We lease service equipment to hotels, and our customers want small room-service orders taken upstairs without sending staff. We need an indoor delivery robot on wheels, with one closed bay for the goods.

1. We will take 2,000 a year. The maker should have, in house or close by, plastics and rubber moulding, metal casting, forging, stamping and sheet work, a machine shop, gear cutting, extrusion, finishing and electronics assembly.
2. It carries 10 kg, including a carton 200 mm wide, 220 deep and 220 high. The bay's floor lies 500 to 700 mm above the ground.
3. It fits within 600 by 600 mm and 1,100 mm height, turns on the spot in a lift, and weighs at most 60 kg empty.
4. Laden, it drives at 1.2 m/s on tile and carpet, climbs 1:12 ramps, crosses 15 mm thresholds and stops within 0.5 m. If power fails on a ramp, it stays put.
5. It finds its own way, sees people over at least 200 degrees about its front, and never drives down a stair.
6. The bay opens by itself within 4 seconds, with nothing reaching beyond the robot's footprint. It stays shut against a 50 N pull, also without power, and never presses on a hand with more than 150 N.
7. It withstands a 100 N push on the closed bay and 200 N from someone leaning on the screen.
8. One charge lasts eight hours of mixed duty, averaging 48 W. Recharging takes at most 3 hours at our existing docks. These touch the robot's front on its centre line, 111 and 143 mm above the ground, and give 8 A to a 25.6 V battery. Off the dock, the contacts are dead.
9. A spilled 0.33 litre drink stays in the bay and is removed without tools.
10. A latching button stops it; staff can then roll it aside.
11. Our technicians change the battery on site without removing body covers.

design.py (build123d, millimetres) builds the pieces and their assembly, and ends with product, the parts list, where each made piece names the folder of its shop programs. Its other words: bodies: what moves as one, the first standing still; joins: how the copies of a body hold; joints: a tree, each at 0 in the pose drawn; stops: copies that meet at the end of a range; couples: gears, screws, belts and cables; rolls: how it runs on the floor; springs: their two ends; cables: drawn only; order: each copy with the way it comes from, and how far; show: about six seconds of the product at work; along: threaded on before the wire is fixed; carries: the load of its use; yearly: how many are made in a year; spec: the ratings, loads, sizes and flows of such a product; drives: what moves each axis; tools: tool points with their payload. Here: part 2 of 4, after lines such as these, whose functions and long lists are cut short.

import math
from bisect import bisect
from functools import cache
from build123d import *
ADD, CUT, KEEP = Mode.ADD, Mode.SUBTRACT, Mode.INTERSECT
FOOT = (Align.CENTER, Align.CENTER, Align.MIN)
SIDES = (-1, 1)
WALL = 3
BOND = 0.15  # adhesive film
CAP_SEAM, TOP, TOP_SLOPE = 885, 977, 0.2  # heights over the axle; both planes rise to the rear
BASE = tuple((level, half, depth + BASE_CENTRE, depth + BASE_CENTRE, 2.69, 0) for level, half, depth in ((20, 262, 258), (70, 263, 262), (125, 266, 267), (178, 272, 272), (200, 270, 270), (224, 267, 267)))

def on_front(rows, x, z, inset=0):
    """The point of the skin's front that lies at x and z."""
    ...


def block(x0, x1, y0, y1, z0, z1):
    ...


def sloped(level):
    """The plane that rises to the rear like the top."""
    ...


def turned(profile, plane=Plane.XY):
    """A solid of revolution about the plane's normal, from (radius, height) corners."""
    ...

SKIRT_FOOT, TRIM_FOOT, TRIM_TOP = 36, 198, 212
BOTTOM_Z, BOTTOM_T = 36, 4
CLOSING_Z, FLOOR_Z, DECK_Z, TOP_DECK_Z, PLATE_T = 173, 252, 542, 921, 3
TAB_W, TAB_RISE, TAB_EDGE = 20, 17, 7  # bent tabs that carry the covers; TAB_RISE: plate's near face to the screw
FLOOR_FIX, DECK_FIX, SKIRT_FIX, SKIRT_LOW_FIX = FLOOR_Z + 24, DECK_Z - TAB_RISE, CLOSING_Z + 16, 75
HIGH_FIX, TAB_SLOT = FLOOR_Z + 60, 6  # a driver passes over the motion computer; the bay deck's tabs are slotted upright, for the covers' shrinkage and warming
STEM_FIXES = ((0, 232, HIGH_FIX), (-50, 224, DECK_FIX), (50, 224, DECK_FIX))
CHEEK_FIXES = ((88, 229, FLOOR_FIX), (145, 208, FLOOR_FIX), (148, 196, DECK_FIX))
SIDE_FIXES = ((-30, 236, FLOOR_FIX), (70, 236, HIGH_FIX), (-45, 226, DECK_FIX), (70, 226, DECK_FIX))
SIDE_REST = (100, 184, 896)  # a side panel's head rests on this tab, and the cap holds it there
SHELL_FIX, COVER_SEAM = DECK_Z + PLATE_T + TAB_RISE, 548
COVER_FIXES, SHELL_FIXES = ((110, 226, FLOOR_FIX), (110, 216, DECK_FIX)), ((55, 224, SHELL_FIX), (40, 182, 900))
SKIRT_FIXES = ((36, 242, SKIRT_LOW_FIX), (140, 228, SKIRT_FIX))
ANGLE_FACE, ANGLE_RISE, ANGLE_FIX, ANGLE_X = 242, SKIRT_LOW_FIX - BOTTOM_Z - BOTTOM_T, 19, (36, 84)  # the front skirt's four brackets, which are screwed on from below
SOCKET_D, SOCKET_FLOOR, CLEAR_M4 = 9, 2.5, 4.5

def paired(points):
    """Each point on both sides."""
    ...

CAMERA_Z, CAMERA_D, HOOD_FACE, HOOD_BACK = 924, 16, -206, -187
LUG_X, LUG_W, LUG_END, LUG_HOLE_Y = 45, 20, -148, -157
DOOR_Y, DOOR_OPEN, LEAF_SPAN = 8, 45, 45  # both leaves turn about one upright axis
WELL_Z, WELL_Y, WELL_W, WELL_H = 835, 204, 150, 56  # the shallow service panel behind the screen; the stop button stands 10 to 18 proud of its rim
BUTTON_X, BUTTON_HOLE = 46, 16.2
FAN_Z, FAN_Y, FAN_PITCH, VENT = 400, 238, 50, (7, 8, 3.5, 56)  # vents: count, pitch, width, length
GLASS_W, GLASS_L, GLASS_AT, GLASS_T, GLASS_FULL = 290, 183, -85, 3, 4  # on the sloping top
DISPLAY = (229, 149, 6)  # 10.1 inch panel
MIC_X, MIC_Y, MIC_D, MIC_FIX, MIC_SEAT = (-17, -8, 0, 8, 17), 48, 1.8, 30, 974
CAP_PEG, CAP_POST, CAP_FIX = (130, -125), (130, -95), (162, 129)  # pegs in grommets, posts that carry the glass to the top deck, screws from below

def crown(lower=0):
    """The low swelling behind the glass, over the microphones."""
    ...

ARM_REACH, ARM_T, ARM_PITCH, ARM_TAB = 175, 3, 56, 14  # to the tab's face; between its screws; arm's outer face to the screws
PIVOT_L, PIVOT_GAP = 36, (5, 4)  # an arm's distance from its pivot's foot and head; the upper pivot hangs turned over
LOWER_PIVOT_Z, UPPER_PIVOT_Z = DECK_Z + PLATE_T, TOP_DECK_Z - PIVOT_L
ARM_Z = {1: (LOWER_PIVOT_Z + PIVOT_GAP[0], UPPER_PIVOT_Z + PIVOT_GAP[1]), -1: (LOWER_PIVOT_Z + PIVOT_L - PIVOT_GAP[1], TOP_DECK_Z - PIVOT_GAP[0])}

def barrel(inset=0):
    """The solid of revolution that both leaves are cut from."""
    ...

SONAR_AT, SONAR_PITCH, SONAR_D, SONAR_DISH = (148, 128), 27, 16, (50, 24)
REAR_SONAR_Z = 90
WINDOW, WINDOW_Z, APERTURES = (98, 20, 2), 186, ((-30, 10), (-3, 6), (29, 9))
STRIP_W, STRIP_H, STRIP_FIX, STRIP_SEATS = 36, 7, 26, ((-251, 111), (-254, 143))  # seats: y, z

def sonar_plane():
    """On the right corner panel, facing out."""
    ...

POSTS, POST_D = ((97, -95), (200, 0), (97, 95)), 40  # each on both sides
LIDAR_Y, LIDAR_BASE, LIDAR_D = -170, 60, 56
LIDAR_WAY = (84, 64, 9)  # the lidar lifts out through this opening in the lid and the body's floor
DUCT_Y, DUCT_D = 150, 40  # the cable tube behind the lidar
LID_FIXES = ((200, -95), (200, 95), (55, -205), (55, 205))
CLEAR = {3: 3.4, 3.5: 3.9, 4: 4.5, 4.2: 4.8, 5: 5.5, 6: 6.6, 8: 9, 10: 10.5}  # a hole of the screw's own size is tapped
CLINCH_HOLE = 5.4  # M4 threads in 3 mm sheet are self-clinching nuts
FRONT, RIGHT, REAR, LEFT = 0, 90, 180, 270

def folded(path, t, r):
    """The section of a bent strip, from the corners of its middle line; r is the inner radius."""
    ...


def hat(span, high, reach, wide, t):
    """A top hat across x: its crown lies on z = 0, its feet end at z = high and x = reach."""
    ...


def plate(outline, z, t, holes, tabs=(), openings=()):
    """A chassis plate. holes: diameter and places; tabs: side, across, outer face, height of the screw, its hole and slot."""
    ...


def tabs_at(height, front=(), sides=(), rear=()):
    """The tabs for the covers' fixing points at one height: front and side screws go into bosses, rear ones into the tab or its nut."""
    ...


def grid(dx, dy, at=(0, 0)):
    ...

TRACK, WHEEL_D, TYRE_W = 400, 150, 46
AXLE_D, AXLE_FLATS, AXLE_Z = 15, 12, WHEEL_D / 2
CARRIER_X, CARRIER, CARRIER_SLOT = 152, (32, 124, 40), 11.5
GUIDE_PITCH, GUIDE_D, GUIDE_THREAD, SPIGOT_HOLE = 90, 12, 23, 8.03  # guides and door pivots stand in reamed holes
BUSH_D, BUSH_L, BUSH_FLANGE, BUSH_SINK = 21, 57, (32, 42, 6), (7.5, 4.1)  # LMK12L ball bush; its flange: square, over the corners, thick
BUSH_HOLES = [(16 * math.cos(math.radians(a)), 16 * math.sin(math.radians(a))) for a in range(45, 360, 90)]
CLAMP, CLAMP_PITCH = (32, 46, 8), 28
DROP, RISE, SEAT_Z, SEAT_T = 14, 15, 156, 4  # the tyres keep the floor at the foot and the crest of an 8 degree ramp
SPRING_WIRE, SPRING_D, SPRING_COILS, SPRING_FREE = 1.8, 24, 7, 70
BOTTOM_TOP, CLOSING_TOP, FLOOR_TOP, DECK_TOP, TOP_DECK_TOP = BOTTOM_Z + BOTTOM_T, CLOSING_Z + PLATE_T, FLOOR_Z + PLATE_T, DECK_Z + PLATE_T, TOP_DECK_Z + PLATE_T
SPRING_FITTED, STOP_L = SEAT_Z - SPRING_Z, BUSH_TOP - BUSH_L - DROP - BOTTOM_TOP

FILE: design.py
GUIDES, STANDOFFS, STANDOFF_D = grid(2 * CARRIER_X, GUIDE_PITCH), [*grid(416, 216), (0, -218), (0, 218)], 14
CASTORS, CASTOR_TURN = grid(240, 350), (0, 0, 180, 0)
NOTCH_W, NOTCH_WAY = 124, 62  # the castors swing in notches of the bottom plate, which open this way
CASTOR_D, CASTOR_W, CASTOR_TYRE, CASTOR_TRAIL, CASTOR_SEAT = 65, 56, 13, 18, 80
BRACKET_SPAN, BRACKET_REACH, BRACKET_W, BRACKET_T, BRACKET_HOLES = 90, 72, 44, 4, (124, 26)
BATTERY, TRAY_T, STRAP_PITCH, STRAP_W, STRAP_FIX = (180, 140, 105), 2, 80, 25, 103
FOAM = (160, STRAP_W, 4)
STRAP_H = BATTERY[2] + FOAM[2] + TRAY_T
HATCH, HATCH_OPENING, HATCH_FIXES = (264, 160), (232, 152), grid(248, 96)  # the battery drops out on it, still on its lead
POWER_BOARD, POWER_AT, BOARD_T, BOARD_EDGE, BOARD_LIFT, BOARD_CORNER, BOARD_HOLE = (104, 116), (0, -144), 1.6, 5, 8, 3, 3.2
SPLASH, SPLASH_T = (110, 122, 65), 1  # the tray that keeps the castors' spray off the power board
DRIVER, DRIVER_AT, DRIVER_HOLES = (96, 122, 32), (0, 142), (76, 110)
LIDAR_HOLES, DEPTH_AT, DEPTH_HOLES = (72, 40), -246, ((-22, -240), (22, -240))
DUCT_SPIGOT, DUCT_BORE, SENSOR_HOLE, GROMMET_D = 36, 32, (0, -100), 20
GROUND_AT = (22, -132)  # the one point where the chassis is tied to the battery's minus
CLIFF_SENSORS, CLIFF_D, CLIFF_L, CLIFF_THREAD = paired([(64, -232), (64, 232)]), 12, 60, 40  # they pass a sill or a lift's step, and report a stair
FOOT_ANGLES, HEAD_ANGLES = (paired([(x, ANGLE_FIX - ANGLE_FACE)]) for x in ANGLE_X)
BOTTOM_EARS, CLOSING_EARS, EAR_W = 515, 534, 60  # over the ears that back the skirts' seams


def board_holes(size, at=(0, 0)):
    return grid(size[0] - 2 * BOARD_EDGE, size[1] - 2 * BOARD_EDGE, at)


def eared(size, ears):
    with BuildSketch() as outline:
        RectangleRounded(size, size, 190)
        RectangleRounded(ears, EAR_W, 6)
    return outline.sketch


def make_bottom_plate():
    """Each hub motor drops out through its well, and its clamp through the slot beside it. The underside's edges are broken 0.3."""
    wells = [*(Pos(side * TRACK / 2, 0) * RectangleRounded(TYRE_W + 10, WHEEL_D + 6, 8) for side in SIDES),
             *(Pos(side * (CARRIER_X + 4), 0) * RectangleRounded(CLAMP[0] + 18, CLAMP[1] + 4, 6) for side in SIDES), RectangleRounded(*HATCH_OPENING, 6),
             *(Pos(x, y) * Rot(0, 0, math.copysign(NOTCH_WAY if x > 0 else 180 - NOTCH_WAY, y)) * Pos(NOTCH_W / 2, 0) * SlotCenterToCenter(NOTCH_W, NOTCH_W) for x, y in CASTORS)]
    holes = [(CLEAR[6], STANDOFFS), (SPIGOT_HOLE, GUIDES), (4, HATCH_FIXES), (3, board_holes(POWER_BOARD, POWER_AT)), (4, grid(*DRIVER_HOLES, DRIVER_AT)), (CLEAR[4], FOOT_ANGLES), (CLIFF_D, CLIFF_SENSORS)]
    return plate(eared(492, BOTTOM_EARS), BOTTOM_Z, BOTTOM_T, holes, tabs_at(SKIRT_LOW_FIX, rear=SKIRT_FIXES), wells)


def make_battery_hatch():
    return plate(RectangleRounded(*HATCH, 8), BOTTOM_Z - BOTTOM_T, BOTTOM_T, [(CLEAR[4], HATCH_FIXES), (4, grid(2 * STRAP_FIX, STRAP_PITCH))])


def make_closing_plate():
    holes = [(CLEAR[6], STANDOFFS), (CLEAR[5], GUIDES), (CLEAR[4], [p for at in CASTORS for p in grid(*BRACKET_HOLES, at)]), (CLEAR[8], paired(POSTS)), (CLINCH_HOLE, paired(LID_FIXES) + HEAD_ANGLES),
             (CLEAR[3], DEPTH_HOLES), (DUCT_SPIGOT + 0.4, [(0, DUCT_Y)]), (GROMMET_D, [SENSOR_HOLE]), (26, CASTORS), (3, [*grid(*LIDAR_HOLES, (0, LIDAR_Y)), GROUND_AT])]
    return plate(eared(500, CLOSING_EARS), CLOSING_Z, PLATE_T, holes, tabs_at(SKIRT_FIX, rear=SKIRT_FIXES))


def make_skirt_bracket():
    """The lower two have a self-clinching nut in their foot; the upper two hang under the closing plate's nuts."""
    t = PLATE_T
    with BuildPart() as bracket:
        with BuildSketch(Plane.YZ):
            add(folded([(ANGLE_FIX + 9, t / 2), (t / 2, t / 2), (t / 2, ANGLE_RISE + TAB_EDGE)], t, t))
        extrude(amount=TAB_W / 2, both=True)
        with Locations((0, ANGLE_FIX)):
            Cylinder(CLINCH_HOLE / 2, 3 * t, mode=CUT)
        with Locations(Pos(0, 0, ANGLE_RISE) * Rot(90, 0, 0)):
            Cylinder(CLEAR[3.5] / 2, 3 * t, mode=CUT)
    return bracket.part


def make_splash_tray():
    (wide, long, high), t = SPLASH, SPLASH_T
    x = (wide + t) / 2
    with BuildPart() as tray:
        with BuildSketch(Plane.XZ):
            add(folded([(-x, high), (-x, t / 2), (x, t / 2), (x, high)], t, t))
        extrude(amount=long / 2, both=True)
        with Locations(*board_holes(POWER_BOARD)):
            Cylinder(CLEAR[3] / 2, 4 * t, mode=CUT)
    return tray.part


def pillar(d, length, thread, deep, edge=0.5):
    """A turned spacer along z, tapped at both ends."""
    with BuildPart() as part:
        Cylinder(d / 2, length, align=FOOT)
        chamfer(part.edges().filter_by(GeomType.CIRCLE), edge)
        add([tapped(thread, deep), Pos(0, 0, length) * Rot(180, 0, 0) * tapped(thread, deep)], mode=CUT)
    return part.part


PITCH = {3: 0.5, 4: 0.7, 5: 0.8, 6: 1, 8: 1.25, 10: 1.5}
TAP_DRILL = {3: 2.5, 4: 3.3, 5: 4.2, 6: 5, 8: 6.8}


def tapped(d, deep):
    """A blind tapped hole up from z = 0: lead-in, thread, and the drill's run-on."""
    core, end = TAP_DRILL[d] / 2, deep + 3 * PITCH[d]
    return turned([(0, 0), (d / 2 + 0.3, 0), (d / 2, 0.3), (d / 2, deep), (core, deep), (core, end), (0, end + core * math.tan(math.radians(20)))])


STANDOFF, POST = (STANDOFF_D, CLOSING_Z - BOTTOM_TOP, 6, 15), (POST_D, FLOOR_Z - CLOSING_TOP, 8, 20, 1)  # diameter, length, thread, its depth, chamfer
DUCT_L, DUCT_SPIGOT_L = FLOOR_Z - CLOSING_TOP, PLATE_T - 0.2
GUIDE_L, GUIDE_SPIGOT, GUIDE_RELIEF, GUIDE_TAP = CLOSING_Z - BOTTOM_TOP, (7.98, BOTTOM_T - 0.2), 3.15, (5, 13)
AXLE_PLAY, CARRIER_TAP, FLANGE_TAP, SEAT_BORE, STOP_D, STOP_BORE = 0.1, (6, 13), (4, 12), GUIDE_D + 0.2, 20, GUIDE_D - 0.4


def make_standoff():
    return pillar(*STANDOFF)


def make_post():
    return pillar(*POST)


def make_cable_duct():
    high, spigot = DUCT_L, DUCT_SPIGOT_L
    with BuildPart() as duct:
        with BuildSketch(Plane.XZ):
            half = [(DUCT_BORE / 2, 0.5 - spigot), (DUCT_BORE / 2 + 0.5, -spigot), (DUCT_SPIGOT / 2 - 0.4, -spigot), (DUCT_SPIGOT / 2, 0.4 - spigot), (DUCT_SPIGOT / 2, 0), (DUCT_D / 2, 0)]
            Polygon(*half, *[(r, high - z) for r, z in half[::-1]], align=None)
        revolve(axis=Axis.Z)
    return duct.part


def make_guide():
    """Cut from hardened and ground shaft. Its spigot stands in the bottom plate; the thread at its top takes the preload nuts."""
    length, r, shoulder, spigot, foot = GUIDE_L, GUIDE_D / 2, GUIDE_L - GUIDE_THREAD, GUIDE_SPIGOT[0] / 2, -GUIDE_SPIGOT[1]
    with BuildPart() as guide:
        with BuildSketch(Plane.XZ):
            Polygon((0, foot), (spigot - 0.4, foot), (spigot, foot + 0.4), (spigot, 0), (r, 0), (r, shoulder - 1), (r - 1, shoulder), (4, shoulder), (4, shoulder + GUIDE_RELIEF), (5, shoulder + GUIDE_RELIEF),
                    (5, length - 0.9), (4.1, length), (0, length), align=None)
        revolve(axis=Axis.Z)
        add([Pos(0, 0, foot) * tapped(*GUIDE_TAP), Pos(0, 0, length) * Rot(180, 0, 0) * tapped(*GUIDE_TAP)], mode=CUT)
    return guide.part


def make_wheel_carrier():
    with BuildPart() as carrier:
        Box(*CARRIER, align=FOOT)
        Box(CARRIER[0], AXLE_D + AXLE_PLAY, CARRIER_SLOT, align=FOOT, mode=CUT)
        with GridLocations(0, GUIDE_PITCH, 1, 2):
            Cylinder(BUSH_D / 2, CARRIER[2], align=FOOT, mode=CUT)
        chamfer(carrier.edges().filter_by(GeomType.CIRCLE), 0.5)
        with GridLocations(0, CLAMP_PITCH, 1, 2):
            add(tapped(*CARRIER_TAP), mode=CUT)
        with Locations(*[Pos(x, y + v * GUIDE_PITCH / 2, CARRIER[2]) * Rot(180, 0, 0) for x, y in BUSH_HOLES for v in SIDES]):
            add(tapped(*FLANGE_TAP), mode=CUT)
    return carrier.part


def make_axle_clamp():
    with BuildPart() as clamp:
        with BuildSketch():
            RectangleRounded(*CLAMP[:2], 5)
            with GridLocations(0, CLAMP_PITCH, 1, 2):
                Circle(CLEAR[6] / 2, mode=CUT)
        extrude(amount=CLAMP[2])
    return clamp.part


SEAT_PROFILE = ((8.5, (RISE - SPRING_FITTED) / 2), (8.5, -5), (9.9, -3.6), (9.9, 0), (12.5, 0), (12.5, SEAT_T))


def make_spring_seat():
    """One at each end of a spring; their spigots meet, and end the carrier's rise."""
    with BuildPart() as seat:
        with BuildSketch(Plane.XZ):
            Polygon((SEAT_BORE / 2, SEAT_PROFILE[0][1]), *SEAT_PROFILE, (SEAT_BORE / 2, SEAT_T), align=None)
        revolve(axis=Axis.Z)
    return seat.part


def sleeve(outer, bore, length):
    with BuildPart() as part:
        Cylinder(outer / 2, length, align=FOOT)
        Cylinder(bore / 2, length, align=FOOT, mode=CUT)
    return part.part


def make_suspension_spring():
    return sleeve(SPRING_D, SPRING_D - 2 * SPRING_WIRE, SPRING_FITTED)


def make_drop_stop():
    return sleeve(STOP_D, STOP_BORE, STOP_L)


def make_castor_bracket():
    high = CLOSING_Z - CASTOR_SEAT
    with BuildPart() as bracket:
        add(hat(BRACKET_SPAN, high, BRACKET_REACH, BRACKET_W, BRACKET_T))
        Cylinder(CLEAR[10] / 2, 4 * BRACKET_T, mode=CUT)
        with Locations(*[(x, y, high) for x, y in grid(*BRACKET_HOLES)]):
            Cylinder(4 / 2, 4 * BRACKET_T, mode=CUT)
    return bracket.part


def make_battery_tray():
    y, t = BATTERY[1] / 2 + 1.5, TRAY_T
    with BuildPart() as tray:
        with BuildSketch(Plane.YZ):
            add(folded([(-y, 20), (-y, t / 2), (y, t / 2), (y, 20)], t, t))
        extrude(amount=STRAP_FIX + 10, both=True)
        with Locations(*grid(2 * STRAP_FIX, STRAP_PITCH)):
            Cylinder(CLEAR[4] / 2, 4 * t, mode=CUT)
    return tray.part


def make_battery_strap():
    """Drawn crown down."""
    with BuildPart() as strap:
        add(hat(BATTERY[0] + 2, STRAP_H, STRAP_FIX + 10, STRAP_W, TRAY_T))
        with Locations(*paired([(STRAP_FIX, 0, STRAP_H)])):
            Cylinder(CLEAR[4] / 2, 4 * TRAY_T, mode=CUT)
    return strap.part


STRIP_T, STRIP_HIGH = 1, 18


def make_charging_strip():
    with BuildPart() as strip:
        add(hat(STRIP_W - 2 * STRIP_T, STRIP_HIGH, STRIP_FIX + 5, STRIP_H, STRIP_T))
        with Locations(*paired([(STRIP_FIX, 0, STRIP_HIGH)])):
            Cylinder(1.6, 4 * STRIP_T, mode=CUT)
    return strip.part


def circuit_board(size):
    with BuildPart() as board:
        with BuildSketch():
            RectangleRounded(*size, BOARD_CORNER)
            with Locations(*board_holes(size)):
                Circle(BOARD_HOLE / 2, mode=CUT)
        extrude(amount=BOARD_T)
    return board.part


def make_power_board():
    return circuit_board(POWER_BOARD)


def make_door_board():
    return circuit_board(DOOR_BOARD)


# ---------------------------------------------------------------- body frame and bay
LOWER_UPRIGHTS, UPPER_UPRIGHTS = grid(360, 210), paired(((163, -2), (110, 156)))
DOOR_BOARD, DOOR_BOARD_AT = (124, 72), (0, -94)
MOTION_PC, MOTION_AT, MOTION_HOLES = (140, 110, 45), (0, 30), (154, 80)
TOP_PC, TOP_PC_AT, TOP_PC_HOLES = (110, 76, 24), (0, 80), (122, 56)
SPEAKER, SPEAKER_AT, SPEAKER_TURN, SPEAKER_HOLES = (20, 50, 10), (165, -81), 15, 58
LOOM_HOLE, BUTTON_LOOM_HOLE = (-78, 156), (70, 160)
BAY_FLOOR_Z, BAY_SPACERS = LOWER_PIVOT_Z + PIVOT_L, [*paired(((138, 20), (138, 120))), (0, -160)]
LINER_W, LINER_H, LINER_FRONT, LINER_BACK, LINER_R, LINER_DRAFT = 298, 299, -200, 140, 30, 0.6
LINER_Z, LINER_FIXES, LAMP_HOLE = BAY_FLOOR_Z + PLATE_T, paired(((70, -146), (70, 124))), (80, 855)
SPILL_TRAY, SPILL_T, SPILL_Y, SPILL_SLOPE = (226, 240, 40), 1.8, -12, 5
GOODS_GRID, GOODS_GRID_T, GOODS_GRID_NOTCH = (206, 220, 28), 2, 16  # its corners are notched, to clear the tray's

# Each leaf is driven at its foot and at its head: two shafts stand behind the liner, each with a pinion for both sectors of its leaf.
MODULE, PINION_TEETH, SECTOR_TEETH, SECTOR_COUNT, SECTOR_FIRST, BACKLASH = 1, 18, 288, 41, 17, 0.2
DOOR_RATIO, GEAR_CENTRES = SECTOR_TEETH / PINION_TEETH, MODULE * (PINION_TEETH + SECTOR_TEETH) / 2
SECTOR_FACE, SECTOR_HUB, SECTOR_FIXES, SECTOR_WINDOW = 4, 27, (-50, 20), (95, 52)  # at the clutch's 1.2 N m one tooth alone bears 72 MPa; window: distance, diameter
GEAR_FACE, PINION_HUB, SHAFT_D, SHAFT_PLAY, CROSS_PIN = 15, (14, 9), 10, 0.03, 2.5
PINION_L, PINION_PIN_Z = GEAR_FACE + PINION_HUB[1], GEAR_FACE + PINION_HUB[1] / 2
# the toothed ends of the lower and the upper pinion, whose hubs face each other; only the lower two mesh with one another
DRIVE_PINIONS, IDLER_PINIONS = (DECK_TOP + 6, TOP_DECK_Z - 23), (DECK_TOP + 16, TOP_DECK_Z - 4)
GEAR_BUSH, GEAR_BUSH_FLANGE, BUSH_TIGHT, GEAR_JOURNAL, GEAR_END_PLAY = (8, 10, 5.5), (15, 1), 0.07, 7.95, 1  # bore, seat, length
SHAFT_Z = DECK_TOP + GEAR_BUSH_FLANGE[1]
SHAFT_L, JOURNAL_L = TOP_DECK_Z - GEAR_BUSH_FLANGE[1] - GEAR_END_PLAY - SHAFT_Z, 7  # between the shoulders, and beyond them
TAIL_L, FLAT_L, FLAT_AT = 21, 12, 3  # the drive shaft's end in the clutch
# the shafts stand side by side behind the door axis, a quarter of a tooth off the middle, so that all four sectors are alike
PINION_WAY, IDLER_WAY = (90 + 90 / SECTOR_TEETH + side * math.degrees(math.asin(MODULE * PINION_TEETH / 2 / GEAR_CENTRES)) for side in SIDES)
PINION_AT, IDLER_AT = ((GEAR_CENTRES * math.cos(math.radians(a)), DOOR_Y + GEAR_CENTRES * math.sin(math.radians(a))) for a in (PINION_WAY, IDLER_WAY))
CLUTCH_L, CLUTCH_HUB, CLUTCH_SCREWS, MOTOR_SHAFT = 52, 19, (5, 44), 8
MOTOR_SPACER = (10, CLUTCH_L + 5, 4, 10)
MOTOR_FACE = DECK_Z - MOTOR_SPACER[1] - PLATE_T  # motor and clutch come out downward on their plate
CLUTCH_Z = MOTOR_FACE + PLATE_T + 2
MOTOR_BOX, MOTOR_BOX_AT, MOTOR_CAN = (40, 58, 33), -11, (31.5, 52)
MOTOR_PLATE, MOTOR_PLATE_AT = (72, 60), (PINION_AT[0], PINION_AT[1] + MOTOR_BOX_AT)
MOTOR_HOLES, MOTOR_SPACERS = grid(30, 48, (0, MOTOR_BOX_AT)), grid(58, 46, MOTOR_PLATE_AT)
BEARING_BORE, BEARING_D, BEARING_W, BEARING_FLANGE, RING_L = 8, 16, 5, (18, 1), 7  # F688
SECTOR_BORE = BEARING_D - 0.015  # N7
ARM_HUB, ARM_NECK, ARM_END, ARM_BORE = 30, 16, 36, 19


def meshed(tooth, teeth, way, other):
    """Where a tooth of the mating gear points, if a tooth of this one points to tooth and the mate lies toward way."""
    return way + 180 - (tooth - way) * teeth / other + 180 / other


PINION_TURN = meshed(LEAF_SPAN / 2 + SECTOR_FIRST, SECTOR_TEETH, PINION_WAY, PINION_TEETH) % (360 / PINION_TEETH) + 80
IDLER_TURN = meshed(PINION_TURN, PINION_TEETH, 180 + 90 / SECTOR_TEETH, PINION_TEETH) % (360 / PINION_TEETH) + 80


def on_arm(angle, x, y):
    """A point of the right arm, with its leaf open so far."""
    p = (Pos(0, DOOR_Y) * Rot(0, 0, LEAF_SPAN / 2 + angle) * Pos(x, y)).position
    return p.X, p.Y


# each sensor meets the arm's leading edge about a degree before the end; the drive then runs on until its current rises
DOOR_SENSORS, BUFFER_D = [on_arm(angle, side * (ARM_NECK - 2), -115) for angle, side in zip((0, DOOR_OPEN), SIDES)], 10
BUFFER_AT = on_arm(DOOR_OPEN, ARM_NECK + BUFFER_D / 2 + 0.3, -90)


def make_body_floor():
    holes = [(CLEAR[8], paired(POSTS)), (CLEAR[6], LOWER_UPRIGHTS), (DUCT_SPIGOT + 0.4, [(0, DUCT_Y)]), (CLINCH_HOLE, grid(*MOTION_HOLES, MOTION_AT)), (3, board_holes(DOOR_BOARD, DOOR_BOARD_AT))]
    tabs = tabs_at(FLOOR_FIX, paired(CHEEK_FIXES), SIDE_FIXES, COVER_FIXES) + tabs_at(HIGH_FIX, STEM_FIXES, SIDE_FIXES)
    return plate(RectangleRounded(476, 476, 190), FLOOR_Z, PLATE_T, holes, tabs, [Pos(0, LIDAR_Y) * RectangleRounded(*LIDAR_WAY)])


GEAR_SEATS = [(SPIGOT_HOLE, [(0, DOOR_Y)]), (GEAR_BUSH[1], [PINION_AT, IDLER_AT])]  # reamed in one jig, in the bay deck and in the top deck


def make_bay_deck():
    holes = [(CLEAR[6], LOWER_UPRIGHTS + UPPER_UPRIGHTS), (CLEAR[4], [*BAY_SPACERS, *MOTOR_SPACERS, BUFFER_AT]), *GEAR_SEATS, (8, DOOR_SENSORS), (GROMMET_D, [LOOM_HOLE, BUTTON_LOOM_HOLE])]
    tabs = tabs_at(DECK_FIX, [*STEM_FIXES, *paired(CHEEK_FIXES)], SIDE_FIXES, COVER_FIXES) + tabs_at(SHELL_FIX, rear=SHELL_FIXES)
    return plate(RectangleRounded(456, 456, 180), DECK_Z, PLATE_T, holes, tabs)


def motor_holes():
    return [(PINION_AT[0] + x, PINION_AT[1] + y) for x, y in MOTOR_HOLES]


def make_motor_plate():
    return plate(Pos(*MOTOR_PLATE_AT) * RectangleRounded(*MOTOR_PLATE, 6), MOTOR_FACE, PLATE_T, [(14, [PINION_AT]), (CLEAR[4], motor_holes() + MOTOR_SPACERS)])


def make_bay_floor():
    with BuildSketch() as outline:
        with Locations((0, DOOR_Y)):
            Circle(188)
        with Locations((0, LINER_BACK - 4)):
            Rectangle(LINER_W - 2, 400, align=(Align.CENTER, Align.MAX), mode=KEEP)
            RectangleRounded(LINER_W - 2, 200, 10, align=(Align.CENTER, Align.MAX))
    return plate(outline.sketch, BAY_FLOOR_Z, PLATE_T, [(CLEAR[4], [*BAY_SPACERS, (0, DOOR_Y)]), (CLINCH_HOLE, LINER_FIXES)])


def speaker_place(side):
    """On the top deck, facing its grille."""
    return Pos(side * SPEAKER_AT[0], SPEAKER_AT[1], TOP_DECK_TOP) * Rot(0, 0, 90 - side * (90 + SPEAKER_TURN))


def speaker_holes():
    return [tuple((speaker_place(side) * Pos(0, v * SPEAKER_HOLES / 2)).position)[:2] for side in SIDES for v in SIDES]


def make_top_deck():
    holes = [(CLEAR[6], UPPER_UPRIGHTS), *GEAR_SEATS, (CLINCH_HOLE, paired([(LUG_X, LUG_HOLE_Y)])), (CLEAR[4.2], paired([CAP_FIX])),
             (3, grid(*TOP_PC_HOLES, TOP_PC_AT) + speaker_holes()), (GROMMET_D, [LOOM_HOLE, *paired([CAP_PEG])])]
    y, x, z = SIDE_REST
    return plate(Pos(0, 7) * RectangleRounded(376, 354, 118), TOP_DECK_Z, PLATE_T, holes, [(RIGHT, y, x, z), (LEFT, -y, x, z), *tabs_at(SHELL_FIXES[1][2], rear=SHELL_FIXES)])


PROFILE_SIDE = ((10, -9.5), (10, -3.1), (8.2, -3.1), (8.2, -5.5), (6.9, -5.5), (4.3, -2.9), (4.3, 2.9), (6.9, 5.5), (8.2, 5.5), (8.2, 3.1), (10, 3.1), (10, 9.5))  # 20 x 20, slot 6
PROFILE_OUTLINE = [p for turn in ((1, 0), (0, 1), (-1, 0), (0, -1)) for p in ((u * turn[0] - v * turn[1], u * turn[1] + v * turn[0]) for u, v in PROFILE_SIDE)]
UPRIGHT_THREAD = 16


def upright(length):
    with BuildPart() as part:
        with BuildSketch():
            Polygon(*PROFILE_OUTLINE, align=None)
            Circle(TAP_DRILL[6] / 2, mode=CUT)
        extrude(amount=length)
        with Locations((0, 0, 0), (0, 0, length - UPRIGHT_THREAD)):
            Cylinder(6 / 2, UPRIGHT_THREAD, align=FOOT, mode=CUT)
    return part.part


def make_lower_upright():
    return upright(DECK_Z - FLOOR_TOP)


def make_upper_upright():
    return upright(TOP_DECK_Z - DECK_TOP)


BAY_SPACER = (10, PIVOT_L, 4, 10)
PIVOT_COLLAR, PIVOT_JOURNAL, PIVOT_SEAT, PIVOT_TAP, RING_BORE = 10.5, RING_L + BEARING_W, BEARING_BORE + 0.005, (4, 10), BEARING_BORE + 0.1  # the seats are k5
PIVOT_ENDS = (0.2 - PLATE_T, PIVOT_L - 0.2)


def make_bay_spacer():
    return pillar(*BAY_SPACER)


def make_motor_spacer():
    return pillar(*MOTOR_SPACER)


def make_door_pivot():
    """A bearing and a ring go on each end; the screws draw them against the collar. The long end is its spigot in the deck."""
    r, collar, (foot, head) = PIVOT_SEAT / 2, PIVOT_COLLAR / 2, PIVOT_ENDS
    with BuildPart() as pin:
        with BuildSketch(Plane.XZ):
            Polygon((0, foot), (r - 0.4, foot), (r, foot + 0.4), (r, PIVOT_JOURNAL), (collar, PIVOT_JOURNAL), (collar, PIVOT_L - PIVOT_JOURNAL), (r, PIVOT_L - PIVOT_JOURNAL),
                    (r, head - 0.4), (r - 0.4, head), (0, head), align=None)
        revolve(axis=Axis.Z)
        add([Pos(0, 0, foot) * tapped(*PIVOT_TAP), Pos(0, 0, head) * Rot(180, 0, 0) * tapped(*PIVOT_TAP)], mode=CUT)
    return pin.part


def make_pivot_ring():
    return sleeve(PIVOT_COLLAR, RING_BORE, RING_L)


def make_door_arm():
    bend = ARM_REACH - 2 * ARM_T
    with BuildPart() as arm:
        with BuildSketch() as web:
            Circle(ARM_HUB)
            half = [(ARM_NECK, 0), (ARM_NECK, -130), (ARM_END, 12 - bend), (ARM_END, -bend)]
            Polygon(*half[::-1], *[(-x, y) for x, y in half], align=None)
            fillet(web.vertices().filter_by_position(Axis.Y, -140, -10), 10)
            Circle(ARM_BORE / 2, mode=CUT)
            with Locations(*[(0, y) for y in SECTOR_FIXES]):
                Circle(CLEAR[4] / 2, mode=CUT)
        extrude(amount=ARM_T)
        with BuildSketch(Plane.YZ):
            add(folded([(1 - bend, ARM_T / 2), (ARM_T / 2 - ARM_REACH, ARM_T / 2), (ARM_T / 2 - ARM_REACH, ARM_TAB + TAB_EDGE)], ARM_T, ARM_T))
        extrude(amount=ARM_END, both=True)
        with Locations(*[Pos(u * ARM_PITCH / 2, -ARM_REACH, ARM_TAB) * Rot(90, 0, 0) for u in SIDES]):
            Cylinder(CLINCH_HOLE / 2, 3 * ARM_T, mode=CUT)
    return arm.part


def polar(r, degrees):
    return Vector(r * math.cos(math.radians(degrees)), r * math.sin(math.radians(degrees)))


def gear_teeth(teeth, count, first=0):
    """Involute teeth of 20 degrees, from root to root, anticlockwise."""
    pitch, press = MODULE * teeth / 2, math.radians(20)
    base, root, tip = pitch * math.cos(press), pitch - 1.25 * MODULE, pitch + MODULE

    def half(r):
        a = math.acos(min(base / r, 1))
        return math.degrees((math.pi * MODULE - BACKLASH) / 4 / pitch + math.tan(press) - press - math.tan(a) + a)

    low, edges = max(base, root), []
    radii = (low, (low + tip) / 2, tip)
    for k in range(count):
        at = first + 360 * k / teeth
        for side in SIDES:
            edges.append(Edge.make_three_point_arc(*(polar(r, at + side * half(r)) for r in radii)))
            if low > root:
                edges.append(Edge.make_line(polar(root, at + side * half(low)), polar(low, at + side * half(low))))
        edges.append(Edge.make_line(polar(tip, at - half(tip)), polar(tip, at + half(tip))))
        if k < count - 1 or count == teeth:
            edges.append(Edge.make_line(polar(root, at + half(low)), polar(root, at + 360 / teeth - half(low))))
    return edges, polar(root, first - half(low)), polar(root, first + 360 * (count - 1) / teeth + half(low))


def sector(hobbed):
    edges, start, stop = gear_teeth(SECTOR_TEETH, SECTOR_COUNT, SECTOR_FIRST)
    middle = (start + stop).normalized()
    if not hobbed:
        start, crest, stop = (p.normalized() * MODULE * (SECTOR_TEETH / 2 + 1) for p in (start, middle, stop))
        edges = [Edge.make_three_point_arc(start, crest, stop)]
    with BuildPart() as part:
        with BuildSketch():
            add(Face(Wire([*edges, Edge.make_line(stop, (0, 0)), Edge.make_line((0, 0), start)])))
            Circle(SECTOR_HUB)
            SlotCenterPoint((0, SECTOR_FIXES[0] / 2), (0, SECTOR_FIXES[0]), 20)
            Circle(SECTOR_BORE / 2, mode=CUT)
            with Locations(middle * SECTOR_WINDOW[0]):
                Circle(SECTOR_WINDOW[1] / 2, mode=CUT)
            with Locations(*[(0, y) for y in SECTOR_FIXES]):
                Circle(4 / 2, mode=CUT)
        extrude(amount=SECTOR_FACE)
    return part.part


def make_door_sector():
    """Its bore holds the bearing, so that the teeth run true. The play of its two screws in the arm sets where the leaves meet."""
    return sector(True)


def make_door_pinion():
    with BuildPart() as pinion:
        with BuildSketch():
            add(Face(Wire(gear_teeth(PINION_TEETH, PINION_TEETH)[0])))
        extrude(amount=GEAR_FACE)
        Cylinder(PINION_HUB[0] / 2, PINION_L, align=FOOT)
        Cylinder(SHAFT_D / 2, PINION_L, align=FOOT, mode=CUT)
        with Locations((0, 0, PINION_PIN_Z)):
            Cylinder(CROSS_PIN / 2, 2 * PINION_HUB[0], rotation=(0, 90, 0), mode=CUT)
    return pinion.part


def pin_heights(pinions):
    """Of a shaft's two cross pins, over its lower shoulder."""
    return pinions[0] + PINION_PIN_Z - SHAFT_Z, pinions[1] - PINION_PIN_Z - SHAFT_Z


def door_shaft(pinions, tail, flat=0):
    r, journal, top = (SHAFT_D - SHAFT_PLAY) / 2, GEAR_JOURNAL / 2, SHAFT_L + JOURNAL_L
    with BuildPart() as shaft:
        with BuildSketch(Plane.XZ):
            Polygon((0, -tail), (journal - 0.8, -tail), (journal, 0.8 - tail), (journal, 0), (r - 0.3, 0), (r, 0.3), (r, SHAFT_L - 0.3), (r - 0.3, SHAFT_L), (journal, SHAFT_L),
                    (journal, top - 0.8), (journal - 0.8, top), (0, top), align=None)
        revolve(axis=Axis.Z)
        with Locations(*[(0, 0, z) for z in pin_heights(pinions)]):
            Cylinder(CROSS_PIN / 2, 2 * SHAFT_D, rotation=(0, 90, 0), mode=CUT)
        if flat:
            add(block(FLAT_AT, SHAFT_D, -SHAFT_D, SHAFT_D, -tail, flat - tail), mode=CUT)
    return shaft.part


def make_drive_shaft():
    """Drives the right leaf; the clutch's set screw bears on its flat."""
    return door_shaft(DRIVE_PINIONS, TAIL_L, FLAT_L)


def make_idler_shaft():
    """Drives the left leaf."""
    return door_shaft(IDLER_PINIONS, JOURNAL_L)


LINER_PLACE = Pos(0, LINER_FRONT, LINER_Z) * Rot(-LINER_DRAFT, 0, 0)  # tipped by its draft, so that its floor lies level


def liner_body(inset=0):
    def outline(y):
        less = inset + y * math.tan(math.radians(LINER_DRAFT))
        return (Plane.XZ.offset(-y) * Pos(0, LINER_H / 2) * RectangleRounded(LINER_W - 2 * less, LINER_H - 2 * less, LINER_R - less, mode=Mode.PRIVATE)).wire()
    body = Solid.make_loft([outline(-10 - inset), outline(LINER_BACK - LINER_FRONT - inset)], ruled=True)
    return body.fillet(8 - inset, body.faces().sort_by(Axis.Y)[-1].edges())


def liner_blank():
    """The liner as moulded, open toward the leaves."""
    outer, inner = liner_body(), liner_body(WALL)
    reach = LINER_PLACE.inverse() * (Pos(0, DOOR_Y) * barrel(WALL + 5)).fuse(block(-170, 170, -60, 200, 560, 900))
    with BuildPart() as liner:
        add(outer)
        add(inner, mode=CUT)
        add(reach, mode=KEEP)
        with Locations(Pos(LAMP_HOLE[0], LINER_BACK - LINER_FRONT, LAMP_HOLE[1] - LINER_Z) * Rot(90, 0, 0)):
            Cylinder(4, 4 * WALL, mode=CUT)
    return liner.part


LINER_ROOF = LINER_Z + LINER_H - 2 * WALL
# in the floor, and in the roof over the four screws for the driver
LINER_HOLES = [*(((*p, LINER_Z), CLEAR[4]) for p in LINER_FIXES), *(((*p, LINER_Z), 10) for p in (BAY_SPACERS[-1], (0, DOOR_Y))), *(((*p, LINER_ROOF), SOCKET_D) for p in LINER_FIXES)]


def make_bay_liner():
    blank = liner_blank()
    with BuildPart() as liner:
        add(blank)
        for at, d in LINER_HOLES:
            with Locations(LINER_PLACE.inverse() * Pos(*at)):
                Cylinder(d / 2, 5 * WALL, mode=CUT)
    return liner.part


def tray_body(inset=0, higher=0):
    less = inset / math.cos(math.radians(SPILL_SLOPE)) - higher * math.tan(math.radians(SPILL_SLOPE))
    with BuildPart() as body:
        with BuildSketch(Plane.XY.offset(SPILL_TRAY[2] + higher)):
            RectangleRounded(SPILL_TRAY[0] - 2 * less, SPILL_TRAY[1] - 2 * less, 25 - less)
        extrude(amount=inset - higher - SPILL_TRAY[2], taper=SPILL_SLOPE)
        fillet(body.faces().sort_by(Axis.Z)[0].edges(), 5 - inset)
    return body.part


def make_goods_grid():
    """Stands in the spill tray, and holds the goods above a spilled drink."""
    (wide, long, high), t = GOODS_GRID, GOODS_GRID_T
    x = (wide - t) / 2
    with BuildPart() as rack:
        with BuildSketch(Plane.XZ):
            add(folded([(-x, 0), (-x, high - t / 2), (x, high - t / 2), (x, 0)], t, t))
        extrude(amount=long / 2, both=True)
        with GridLocations(wide, long, 2, 2):
            Box(2 * GOODS_GRID_NOTCH, 2 * GOODS_GRID_NOTCH, 3 * high, mode=CUT)
        with BuildSketch(Plane.XY.offset(high)):
            with GridLocations(92, 24, 2, 8):
                SlotOverall(74, 8)
        extrude(amount=-2 * t, mode=CUT)
    return rack.part


def make_spill_tray():
    outer, inner = tray_body(), tray_body(SPILL_T)
    with BuildPart() as tray:
        add(outer)
        add(inner, mode=CUT)
    return tray.part


# ---------------------------------------------------------------- bought units
def spun(*profile):
    with BuildPart() as part:
        with BuildSketch(Plane.XZ):
            Polygon(*profile, align=None)
        revolve(axis=Axis.Z)
    return part.part


HUB_SHOULDER, HUB_END = CARRIER_X + CARRIER[0] / 2 - TRACK / 2, CARRIER_X - CARRIER[0] / 2 - TRACK / 2 - 3
RIM_D, MAGNET_BORE = 108, 92


def make_hub_stator():
    """The hub motor's fixed axle with its winding, and the brake inside that; z points outboard from the tyre's middle."""
    r = AXLE_D / 2
    with BuildPart() as stator:
        add(spun((0, HUB_END), (r - 0.5, HUB_END), (r, HUB_END + 0.5), (r, -16), (r + 3, -16), (r + 3, -15), (28, -15), (28, -14), (MAGNET_BORE / 2 - 0.6, -12), (MAGNET_BORE / 2 - 0.6, 12), (28, 14), (28, 5),
                 (r + 3, 5), (r + 3, 16), (r, 16), (r, 21), (0, 21)))
        add([block(side * AXLE_FLATS / 2, side * 10, -10, 10, HUB_END - 1, HUB_SHOULDER) for side in SIDES], mode=CUT)
    return stator.part


def make_hub_rotor():
    """The magnet ring with its two covers, which hold the bearings."""
    r, rim = AXLE_D / 2 + 0.04, RIM_D / 2
    with BuildPart() as rotor:
        add(spun((r, -25), (19, -25), (22, -21), (rim - 2, -19), (rim, -17), (rim, 17), (rim - 2, 19), (22, 22), (18, 24), (0, 24), (0, 21.5), (r, 21.5), (r, 16.1), (MAGNET_BORE / 2, 16.1), (MAGNET_BORE / 2, -16.1), (r, -16.1)))
        for z in (-19.5, 19.5):
            with Locations((0, 0, z)):
                with PolarLocations(rim - 7, 6):
                    Cylinder(3, 4)  # cover screws
    return rotor.part


def make_hub_tyre():
    r, crown_r = RIM_D / 2, WHEEL_D / 2
    with BuildPart() as tyre:
        with BuildSketch(Plane.XZ):
            with BuildLine():
                ThreePointArc((r, -TYRE_W / 2), (crown_r, 0), (r, TYRE_W / 2))
                Line((r, -TYRE_W / 2), (r, TYRE_W / 2))
            make_face()
        revolve(axis=Axis.Z)
    return tyre.part


def make_guide_bush():
    """Its flange seats at z = 0."""
    (square, corners, t), (sink, deep) = BUSH_FLANGE, BUSH_SINK
    r, bore = BUSH_D / 2 - 0.01, GUIDE_D / 2 + 0.02
    with BuildPart() as bush:
        add(spun((bore, t - BUSH_L), (r - 0.4, t - BUSH_L), (r, t - BUSH_L + 0.4), (r, 0), (corners / 2, 0), (corners / 2, t), (bore, t)))
        Box(square, square, 2 * BUSH_L, mode=KEEP)
        with Locations(*[(x, y, t) for x, y in BUSH_HOLES]):
            CounterBoreHole(CLEAR[4] / 2, sink / 2, deep, t)
    return bush.part


def make_gear_bush():
    """Sold oversize, for a press fit in an H7 bore."""
    (bore, seat, length), (flange, t) = GEAR_BUSH, GEAR_BUSH_FLANGE
    r = (seat + BUSH_TIGHT) / 2
    return spun((bore / 2, t - length), (r - 0.3, t - length), (r, t - length + 0.5), (r, 0), (flange / 2, 0), (flange / 2, t), (bore / 2 + 0.3, t), (bore / 2, t - 0.3))


def make_castor_stem():
    """Stands on the floor's level, like the castor's other parts; the wheels trail toward +y."""
    s = CASTOR_SEAT
    return spun((0, s - 26), (5, s - 26), (5, s - 7), (16, s - 7), (16, s - 2), (14, s), (5, s), (5, s + 15), (4, s + 16), (0, s + 16))

def make_castor_fork():
    wide = CASTOR_W - 2 * CASTOR_TYRE - 1
    with BuildPart() as fork:
        with BuildSketch(Plane.YZ):
            with Locations((CASTOR_TRAIL, CASTOR_D / 2)):
                Circle(22)
            Polygon((-14, CASTOR_SEAT - 10), (-14, 50), (CASTOR_TRAIL - 20, CASTOR_D / 2 - 8), (CASTOR_TRAIL + 19, CASTOR_D / 2 + 10), (14, CASTOR_SEAT - 10), align=None)
        extrude(amount=wide / 2, both=True)
        with Locations((0, 0, CASTOR_SEAT - 13)):
            Cylinder(17, 5.95, align=FOOT)  # ball race
        with Locations((0, 0, CASTOR_SEAT - 26.2)):
            Cylinder(5.04, 30, align=FOOT, mode=CUT)
        with Locations((0, CASTOR_TRAIL, CASTOR_D / 2)):
            Cylinder(4.04, CASTOR_W, rotation=(0, 90, 0), mode=CUT)
    return fork.part


def make_castor_wheels():
    out, inside, r = CASTOR_W / 2, CASTOR_W / 2 - CASTOR_TYRE, CASTOR_D / 2
    half = [(0, out - 1), (r - 9, out - 2), (r - 8, out), (r - 1.5, out), (r, out - 1.5), (r, inside + 1.5), (r - 1.5, inside), (9, inside), (9, inside - 0.4), (4, inside - 0.4)]
    return spun(*[(x, -z) for x, z in half], *half[::-1])


def cased(size, holes=None, hole=0, sockets=(), corner=4):
    """A unit in its case, on z = 0, with a flange that has the holes; sockets are (x, y, z, sizes)."""
    with BuildPart() as unit:
        with BuildSketch():
            RectangleRounded(*size[:2], corner)
        extrude(amount=size[2])
        if holes:
            with BuildSketch():
                RectangleRounded(max(size[0], 2 * max(x for x, _ in holes) + 2.4 * hole), max(size[1], 2 * max(y for _, y in holes) + 2.4 * hole), corner)
                with Locations(*holes):
                    Circle(hole / 2, mode=CUT)
            extrude(amount=2)
        for *at, box in sockets:
            with Locations(tuple(at)):
                Box(*box)
    return unit.part


BATTERY_GLAND = (76, -10, BATTERY[2] + 11)  # where its lead leaves, between the straps


def make_battery():
    x, y, z = BATTERY_GLAND
    with BuildPart() as pack:
        Box(*BATTERY, align=FOOT)
        fillet(pack.edges(), 4)
        with Locations((x, y - 7, BATTERY[2])):
            Box(14, 14, z + 5 - BATTERY[2], align=FOOT)
    return pack.part


def make_battery_foam():
    """As fitted: the strap squeezes it from 6 to 4."""
    with BuildPart() as foam:
        Box(*FOAM[:2], FOAM[2] - BOND, align=FOOT)
    return foam.part


def make_wheel_driver():
    w, l, h = DRIVER
    return cased((w, l - 26, h), grid(*DRIVER_HOLES), CLEAR[4], [(x, y, h + 4, box) for x, y, box in ((-30, -30, (24, 14, 8)), (30, -30, (24, 14, 8)), (-18, 30, (20, 12, 8)), (18, 30, (14, 10, 8)))])


def make_lidar():
    body, head = TRIM_TOP - 2 - CLOSING_TOP, 36
    with BuildPart() as lidar:
        add(cased((LIDAR_BASE, LIDAR_BASE, body), grid(*LIDAR_HOLES), CLEAR[3], [(0, LIDAR_BASE / 2, 12, (14, 1.2, 10))], 8))
        add(spun((0, body), (LIDAR_D / 2, body), (LIDAR_D / 2, body + 5), (LIDAR_D / 2 - 3, body + 6), (LIDAR_D / 2 - 1, body + head - 6), (LIDAR_D / 2, body + head - 5), (LIDAR_D / 2 - 1, body + head), (0, body + head)))
    return lidar.part


def make_depth_camera():
    with BuildPart() as camera:
        add(cased((90, 24, 20), sockets=[(34, 14, 10, (12, 4, 7))]))
        for x, d in APERTURES:
            with Locations(Pos(x, -12, WINDOW_Z - CLOSING_TOP) * Rot(90, 0, 0)):
                Cylinder(d / 2 - 1, 2, align=FOOT)
        with Locations(*[(x, y - DEPTH_AT) for x, y in DEPTH_HOLES]):
            Cylinder(1.5, 7, align=FOOT, mode=CUT)
    return camera.part


def make_sonar():
    """Two sealed transducers on one housing; their faces lie at z = 0."""
    with BuildPart() as sonar:
        with Locations((0, 0, -19)):
            add(cased((46, 22, 10), sockets=[(0, 0, -2, (12, 7, 4))]))
        with Locations(*paired([(SONAR_PITCH / 2, 0, -9)])):
            add(spun((0, 0), (SONAR_D / 2 - 0.05, 0), (SONAR_D / 2 - 0.05, 9), (SONAR_D / 2 - 1.5, 9), (SONAR_D / 2 - 2, 8), (0, 8)))
    return sonar.part


def make_motion_computer():
    w, l, h = MOTION_PC
    with BuildPart() as computer:
        add(cased(MOTION_PC, grid(*MOTION_HOLES), CLEAR[4], [*((x, l / 2, 22, (14, 8, 12)) for x in (-45, -22, 0, 22)), (0, -l / 2, 22, (22, 8, 10))]))
        with Locations((0, 0, h)):
            with GridLocations(10, 0, 12, 1):
                Box(6, l, 16, mode=CUT)  # fins
    return computer.part


def make_top_computer():
    w, l, h = TOP_PC
    return cased(TOP_PC, grid(*TOP_PC_HOLES), CLEAR[3], [*((x, -l / 2, 12, (12, 6, 8)) for x in (-40, -20, 20, 40)), (-30, l / 2, 12, (16, 6, 12)), *((x, 20, h, (8, 8, 4)) for x in (-40, 0, 40))])


def make_speaker():
    with BuildPart() as speaker:
        add(cased(SPEAKER, [(0, v * SPEAKER_HOLES / 2) for v in SIDES], CLEAR[3]))
        with BuildSketch(Plane.YZ.offset(SPEAKER[0] / 2)):
            with Locations((0, SPEAKER[2] / 2 + 0.8)):
                SlotOverall(38, 7)
        extrude(amount=-1.5, mode=CUT)
    return speaker.part


def make_display():
    return cased(DISPLAY, sockets=[(20, DISPLAY[1] / 2 - 22, -2, (30, 16, 4))], corner=1)


def make_microphones():
    """Each microphone has a rubber duct up to its hole in the cap, drawn as the cap squeezes it."""
    hollow = Pos(0, -MIC_Y, 2 - MIC_SEAT) * crown(WALL)
    ends = [(Pos(x, 0, 14) * sleeve(4.4, 2.4, 4)) & hollow for x in MIC_X]
    with BuildPart() as array:
        add(cased((46, 14, 3.5), paired([(MIC_FIX, 0)]), 3.2, [(0, 0, -1.5, (10, 6, 3))], 2))
        with Locations(*[(x, 0, 3.5) for x in MIC_X]):
            add(sleeve(4.4, 2.4, 11))
        add(ends)
    return array.part


def make_antenna():
    return cased((40, 14, 1), corner=1)


def make_camera():
    r = CAMERA_D / 2 - 0.1
    return spun((0, -26), (r, -26), (r, 0.4), (r - 0.6, 1), (r - 2.5, 1), (r - 4, 0), (2, 0.4), (0, 0.5))


def make_bay_lamp():
    return cased((200, 14, 5))


def make_fan():
    with BuildPart() as fan:
        with BuildSketch():
            RectangleRounded(60, 60, 4)
            Circle(28.5, mode=CUT)
            with Locations(*grid(FAN_PITCH, FAN_PITCH)):
                Circle(2.1, mode=CUT)
        extrude(amount=15)
        Cylinder(13, 14, align=FOOT)
        for turn in (0, 90):
            Box(58, 3, 2, rotation=(0, 0, turn), align=FOOT)
        with Locations(*[Rot(0, 0, 360 * k / 7) * Pos(19, 0, 8.5) * Rot(35, 0, 0) for k in range(7)]):
            Box(15, 14, 1)
    return fan.part


BUTTON_DEEP = 26


def make_stop_button():
    """16 mm emergency stop; its collar seats at z = 0."""
    return spun((0, -BUTTON_DEEP), (6, -BUTTON_DEEP), (6, -18), (7.2, -18), (7.2, -10), (8, -10), (8, 0), (10, 0), (10, 5), (6.5, 5), (6.5, 13), (15, 13), (15, 20), (13, 24.5), (8, 27), (0, 27))


def make_push_button():
    return spun((0, -BUTTON_DEEP), (6, -BUTTON_DEEP), (6, -18), (8, -18), (8, 0), (9, 0), (9, 1), (8, 1.8), (6, 1.8), (6, 1.2), (0, 1.2))


MOTOR_TAIL, MOTOR_TAGS = MOTOR_BOX_AT - MOTOR_BOX[1] / 2 - MOTOR_CAN[1], 10.4


def make_door_gearbox():
    """58 x 40 worm gear motor; the mounting face lies on z = 0, the motor toward -y."""
    (d, length), middle = MOTOR_CAN, -MOTOR_BOX[2] / 2
    with BuildPart() as gearbox:
        with Locations((0, MOTOR_BOX_AT, -MOTOR_BOX[2])):
            add(cased(MOTOR_BOX, corner=3))
        with Locations(Pos(0, MOTOR_TAIL + length, middle) * Rot(90, 0, 0)):
            add(spun((0, 0), (d / 2, 0), (d / 2, length - 1.5), (d / 2 - 1.5, length), (6.3, length), (6.3, length + 2.4), (0, length + 2.4)))
        with Locations(*paired([(MOTOR_TAGS, MOTOR_TAIL - 4, middle)])):
            Box(0.5, 8, 2.8)  # tags
        Cylinder(6.5, 1, align=FOOT)
        Cylinder(MOTOR_SHAFT / 2 + 0.05, 2 * MOTOR_BOX[2], mode=CUT)
        with Locations(*MOTOR_HOLES):
            Cylinder(2, 12, mode=CUT)
    return gearbox.part


def make_door_motor_shaft():
    r = MOTOR_SHAFT / 2
    with BuildPart() as shaft:
        add(spun((0, -MOTOR_BOX[2]), (r, -MOTOR_BOX[2]), (r, 14.6), (r - 0.4, 15), (0, 15)))
        add(block(FLAT_AT, 2 * r, -r, r, 15 - FLAT_L, 15), mode=CUT)
    return shaft.part


def make_slip_clutch():
    """An Oldham coupling below, the friction plates and their adjusting ring above; each hub has a set screw."""
    hub, bore = CLUTCH_HUB / 2, MOTOR_SHAFT / 2 + 0.01
    with BuildPart() as clutch:
        add(spun((0, 12), (bore, 12), (bore, 0.4), (bore + 0.4, 0), (hub, 0), (hub, 20), (13, 20), (13, 38), (hub, 38), (hub, CLUTCH_L), (bore + 0.4, CLUTCH_L), (bore, CLUTCH_L - 0.4),
                 (bore, CLUTCH_L - 16), (0, CLUTCH_L - 16)))
        with Locations(*[Pos(0, 0, z) * Rot(0, 90, 0) for z in CLUTCH_SCREWS]):
            Cylinder(2, hub, align=FOOT, mode=CUT)
    return clutch.part


def make_cross_pin():
    r, half = CROSS_PIN / 2, PINION_HUB[0] / 2
    with BuildPart() as pin:
        add(spun((r - 0.5, -half), (r - 0.25, -half), (r, 0.5 - half), (r, half - 0.5), (r - 0.25, half), (r - 0.5, half)))
        add(block(-0.15, 0.15, 0, -2 * r, -half, half), mode=CUT)
    return pin.part


def make_bearing_inner():
    return sleeve(10.6, BEARING_BORE, BEARING_W)


def make_bearing_outer():
    flange, t = BEARING_FLANGE
    return spun((5.35, 0.2), (6.9, 0.2), (6.9, 0), (flange / 2, 0), (flange / 2, t), (BEARING_D / 2, t), (BEARING_D / 2, BEARING_W - 0.3), (BEARING_D / 2 - 0.3, BEARING_W), (6.9, BEARING_W), (6.9, BEARING_W - 0.2), (5.35, BEARING_W - 0.2))


SENSOR_L = 34


def make_barrel_sensor():
    """An M8 inductive switch; its face is at z = 0."""
    return spun((0, -SENSOR_L), (2.5, -SENSOR_L), (3, -28), (4, -28), (4, -0.4), (3.6, 0), (0, 0))


def make_cliff_sensor():
    """An M12 light switch; its lens is at z = 0."""
    r = CLIFF_D / 2
    return spun((0, -CLIFF_L), (r - 1, -CLIFF_L), (r - 1, -CLIFF_THREAD), (r, -CLIFF_THREAD), (r, -0.5), (r - 0.5, 0), (0, 0))


def make_door_buffer():
    return spun((0, -10), (2, -10), (2, 0), (BUFFER_D / 2, 0), (BUFFER_D / 2, 9), (BUFFER_D / 2 - 1, 10), (0, 10))


def make_grommet():
    r = GROMMET_D / 2
    return spun((r - 2.5, -2.5), (r - 0.2, -2.5), (r + 0.8, -0.5), (r + 0.8, 0), (r, 0), (r, PLATE_T), (r + 2.5, PLATE_T), (r + 2.5, PLATE_T + 2), (r - 1.9, PLATE_T + 2), (r - 2.5, PLATE_T + 1.4))


TIE_MOUNT, LEAD_LOOP, LOOM_LOOP = (20, 20, 4), 8.4, 16


def tie_rise(loop_d):
    return TIE_MOUNT[2] + 1 + loop_d / 2


def tie(loop_d):
    """A cable tie, closed round a bundle that runs along y, on its self-adhesive mount."""
    with BuildPart() as part:
        add(cased(TIE_MOUNT, corner=2))
        with BuildSketch(Plane.XZ):
            with Locations((0, tie_rise(loop_d))):
                Circle(loop_d / 2 + 1.2)
                Circle(loop_d / 2, mode=CUT)
        extrude(amount=1.8, both=True)
    return part.part


def make_lead_tie():
    return tie(LEAD_LOOP)


def make_loom_tie():
    return tie(LOOM_LOOP)


EYE_T, EYE_WIRE = 0.8, (16, 0, 2.5)


def make_ring_terminal():
    with BuildPart() as terminal:
        with BuildSketch():
            Circle(3.3)
            with Locations((4, 0)):
                Rectangle(5, 3.4)
            Circle(1.6, mode=CUT)
        extrude(amount=EYE_T)
        with Locations(Pos(EYE_WIRE) * Rot(0, -90, 0)):
            Cylinder(2.45, 10.5, align=FOOT)
    return terminal.part


@cache
def nut(d, flats, high):
    with BuildPart() as part:
        with BuildSketch():
            RegularPolygon(flats / 2, 6, major_radius=False)
            Circle(d / 2, mode=CUT)
        extrude(amount=high)
    return part.part


def make_board_standoff():
    with BuildPart() as standoff:
        add(nut(3, 5.5, BOARD_LIFT))
        with Locations((0, 0, -6)):
            Cylinder(1.5, 7.5, align=FOOT)
    return standoff.part


def make_clinch_nut():
    return spun((2, -0.9), (CLINCH_HOLE / 2, -0.9), (CLINCH_HOLE / 2, 0), (3.95, 0), (3.95, 2), (2, 2))


SET_SCREW_L = 6


def make_set_screw():
    with BuildPart() as part:
        add(spun((0, -SET_SCREW_L), (1.55, -SET_SCREW_L), (2, 0.5 - SET_SCREW_L), (2, 0), (0, 0)))
        with BuildSketch():
            RegularPolygon(1, 6, major_radius=False)
        extrude(amount=-2.3, mode=CUT)
    return part.part


WASHER_T = 1


def make_large_washer():
    return sleeve(12, 4.3, WASHER_T)


def make_guide_washer():
    return sleeve(15, 5.3, WASHER_T)


HEADS = {3: (5.6, 2.4), 4: (7.6, 2.2), 5: (9.5, 2.75), 6: (10.5, 3.3), 8: (14, 4.4), 2.9: (5.5, 2.4), 3.5: (6.6, 2.9), 4.2: (8, 3.5)}


@cache
def screw(standard, d, length):
    """A button, pan or cap head screw; thread-forming ones are pointed."""
    (head, high), point = (7, 4) if standard == "ISO4762" else HEADS[d], 0.8 * d if d % 1 else 0.12 * d
    crown_line = ((0.5, 0.9), (0.45, 1)) if standard == "ISO4762" else ((0.5, 0.3), (0.42, 0.7), (0.27, 1))
    with BuildPart() as part:
        add(spun((0, -length), (max(d / 2 - point, 0.1 * d), -length), (d / 2, point - length), (d / 2, 0), (head / 2, 0), *((u * head, v * high) for u, v in crown_line), (0, high)))
        with BuildSketch(Plane.XY.offset(high)):
            if d > 3 and not d % 1:
                RegularPolygon(0.31 * d, 6, major_radius=False)
            else:
                for turn in (0, 90):
                    Rectangle(0.8 * d, 0.2 * d, rotation=turn)
        extrude(amount=-0.55 * high, mode=CUT)
    return part.part


# ---------------------------------------------------------------- places
UP, DOWN, AHEAD, BEHIND = (0, 0, 1), (0, 0, -1), (0, -1, 0), (0, 1, 0)
OVER, TO_FRONT, TO_REAR = Rot(180, 0, 0), Rot(90, 0, 0), Rot(-90, 0, 0)  # turn a piece's z down, forward, backward
HANDS = (("left", -1), ("right", 1))


def on(points, z):
    return [Pos(x, y, z) for x, y in points]


def under(points, z):
    return [Pos(x, y, z) * OVER for x, y in points]


def hub(side):
    return Pos(side * TRACK / 2, 0, AXLE_Z) * Rot(0, side * 90, 0)


def castor(k):
    return Pos(*CASTORS[k]) * Rot(0, 0, CASTOR_TURN[k])


def sonar_place(side):
    face = sonar_plane().offset(-2.5)
    return Plane(*(Vector(side * v.X, v.Y, v.Z) for v in (face.origin, face.x_dir, face.z_dir))).location


def leaf_place(side):
    return Pos(0, DOOR_Y) * Rot(0, 0, side * LEAF_SPAN / 2)


def arm_place(side, z):
    return leaf_place(side) * Pos(0, 0, z) * Rot(0, 180 * (side < 0), 0)


def on_liner(x, z, out):
    """On the liner's back wall, outside or inside."""
    return LINER_PLACE * Pos(x, LINER_BACK - LINER_FRONT + (BOND if out else -WALL - BOND), z - LINER_Z) * (TO_REAR if out else TO_FRONT)


ARMS, AXIS = [arm_place(side, ARM_Z[side][end]) for end in (0, 1) for side in SIDES], [(0, DOOR_Y)]
PIVOTS = on(AXIS, LOWER_PIVOT_Z) + under(AXIS, TOP_DECK_Z)
# by arm: how far along its pivot. A leaf's two bearings have their flanges opposite ways, so that no press fit carries its weight.
BEARINGS = [pivot * Pos(0, 0, PIVOT_L - PIVOT_JOURNAL if far else RING_L) for pivot, ends in zip(PIVOTS, ((True, False), (False, True))) for far in ends]
RINGS = [pivot * Pos(0, 0, z) for pivot, ends in zip(PIVOTS, ((PIVOT_L - RING_L, 0), (0, PIVOT_L - RING_L))) for z in ends]
PINION, IDLER = Pos(*PINION_AT) * Rot(0, 0, PINION_TURN), Pos(*IDLER_AT) * Rot(0, 0, IDLER_TURN)
PINIONS = [place for shaft, (low, high) in ((PINION, DRIVE_PINIONS), (IDLER, IDLER_PINIONS)) for place in (shaft * Pos(0, 0, low), shaft * Pos(0, 0, high) * OVER)]
ANGLES = [*(Pos(x, -ANGLE_FACE, BOTTOM_TOP) for x, _ in FOOT_ANGLES), *(Pos(x, -ANGLE_FACE, CLOSING_Z) * Rot(0, 180, 0) for x, _ in HEAD_ANGLES)]
WASHERS = [*(pivot * Pos(0, 0, -PLATE_T) * OVER for pivot in PIVOTS), *under(AXIS, UPPER_PIVOT_Z), *under(HEAD_ANGLES, CLOSING_Z - PLATE_T)]
ON_WASHERS = [washer * Pos(0, 0, WASHER_T) for washer in WASHERS]
REAR_SONAR = Pos(0, -on_front(BASE, 0, REAR_SONAR_Z).Y, REAR_SONAR_Z) * TO_REAR
STRIPS = [Pos(0, y + STRIP_T, z) * TO_REAR for y, z in STRIP_SEATS]  # on the strips' feet
EYES = [*(strip * Pos(STRIP_FIX, 0) for strip in STRIPS), Pos(*GROUND_AT, CLOSING_Z) * Rot(0, 0, 90) * OVER]
POWER_Z = BOTTOM_TOP + SPLASH_T
BOARDS = ((board_holes(POWER_BOARD, POWER_AT), POWER_Z), (board_holes(DOOR_BOARD, DOOR_BOARD_AT), FLOOR_TOP))
BUTTONS = [Pos(x, WELL_Y, WELL_Z) * TO_REAR for x in (0, -BUTTON_X, BUTTON_X)]
ANTENNAS, SENSOR_FACE = ((-44, 862), (-44, 830)), ARM_Z[1][0] - 1
DISPLAY_PLACE = sloped(TOP).location * Pos(0, GLASS_AT, -GLASS_T - BOND - DISPLAY[2])
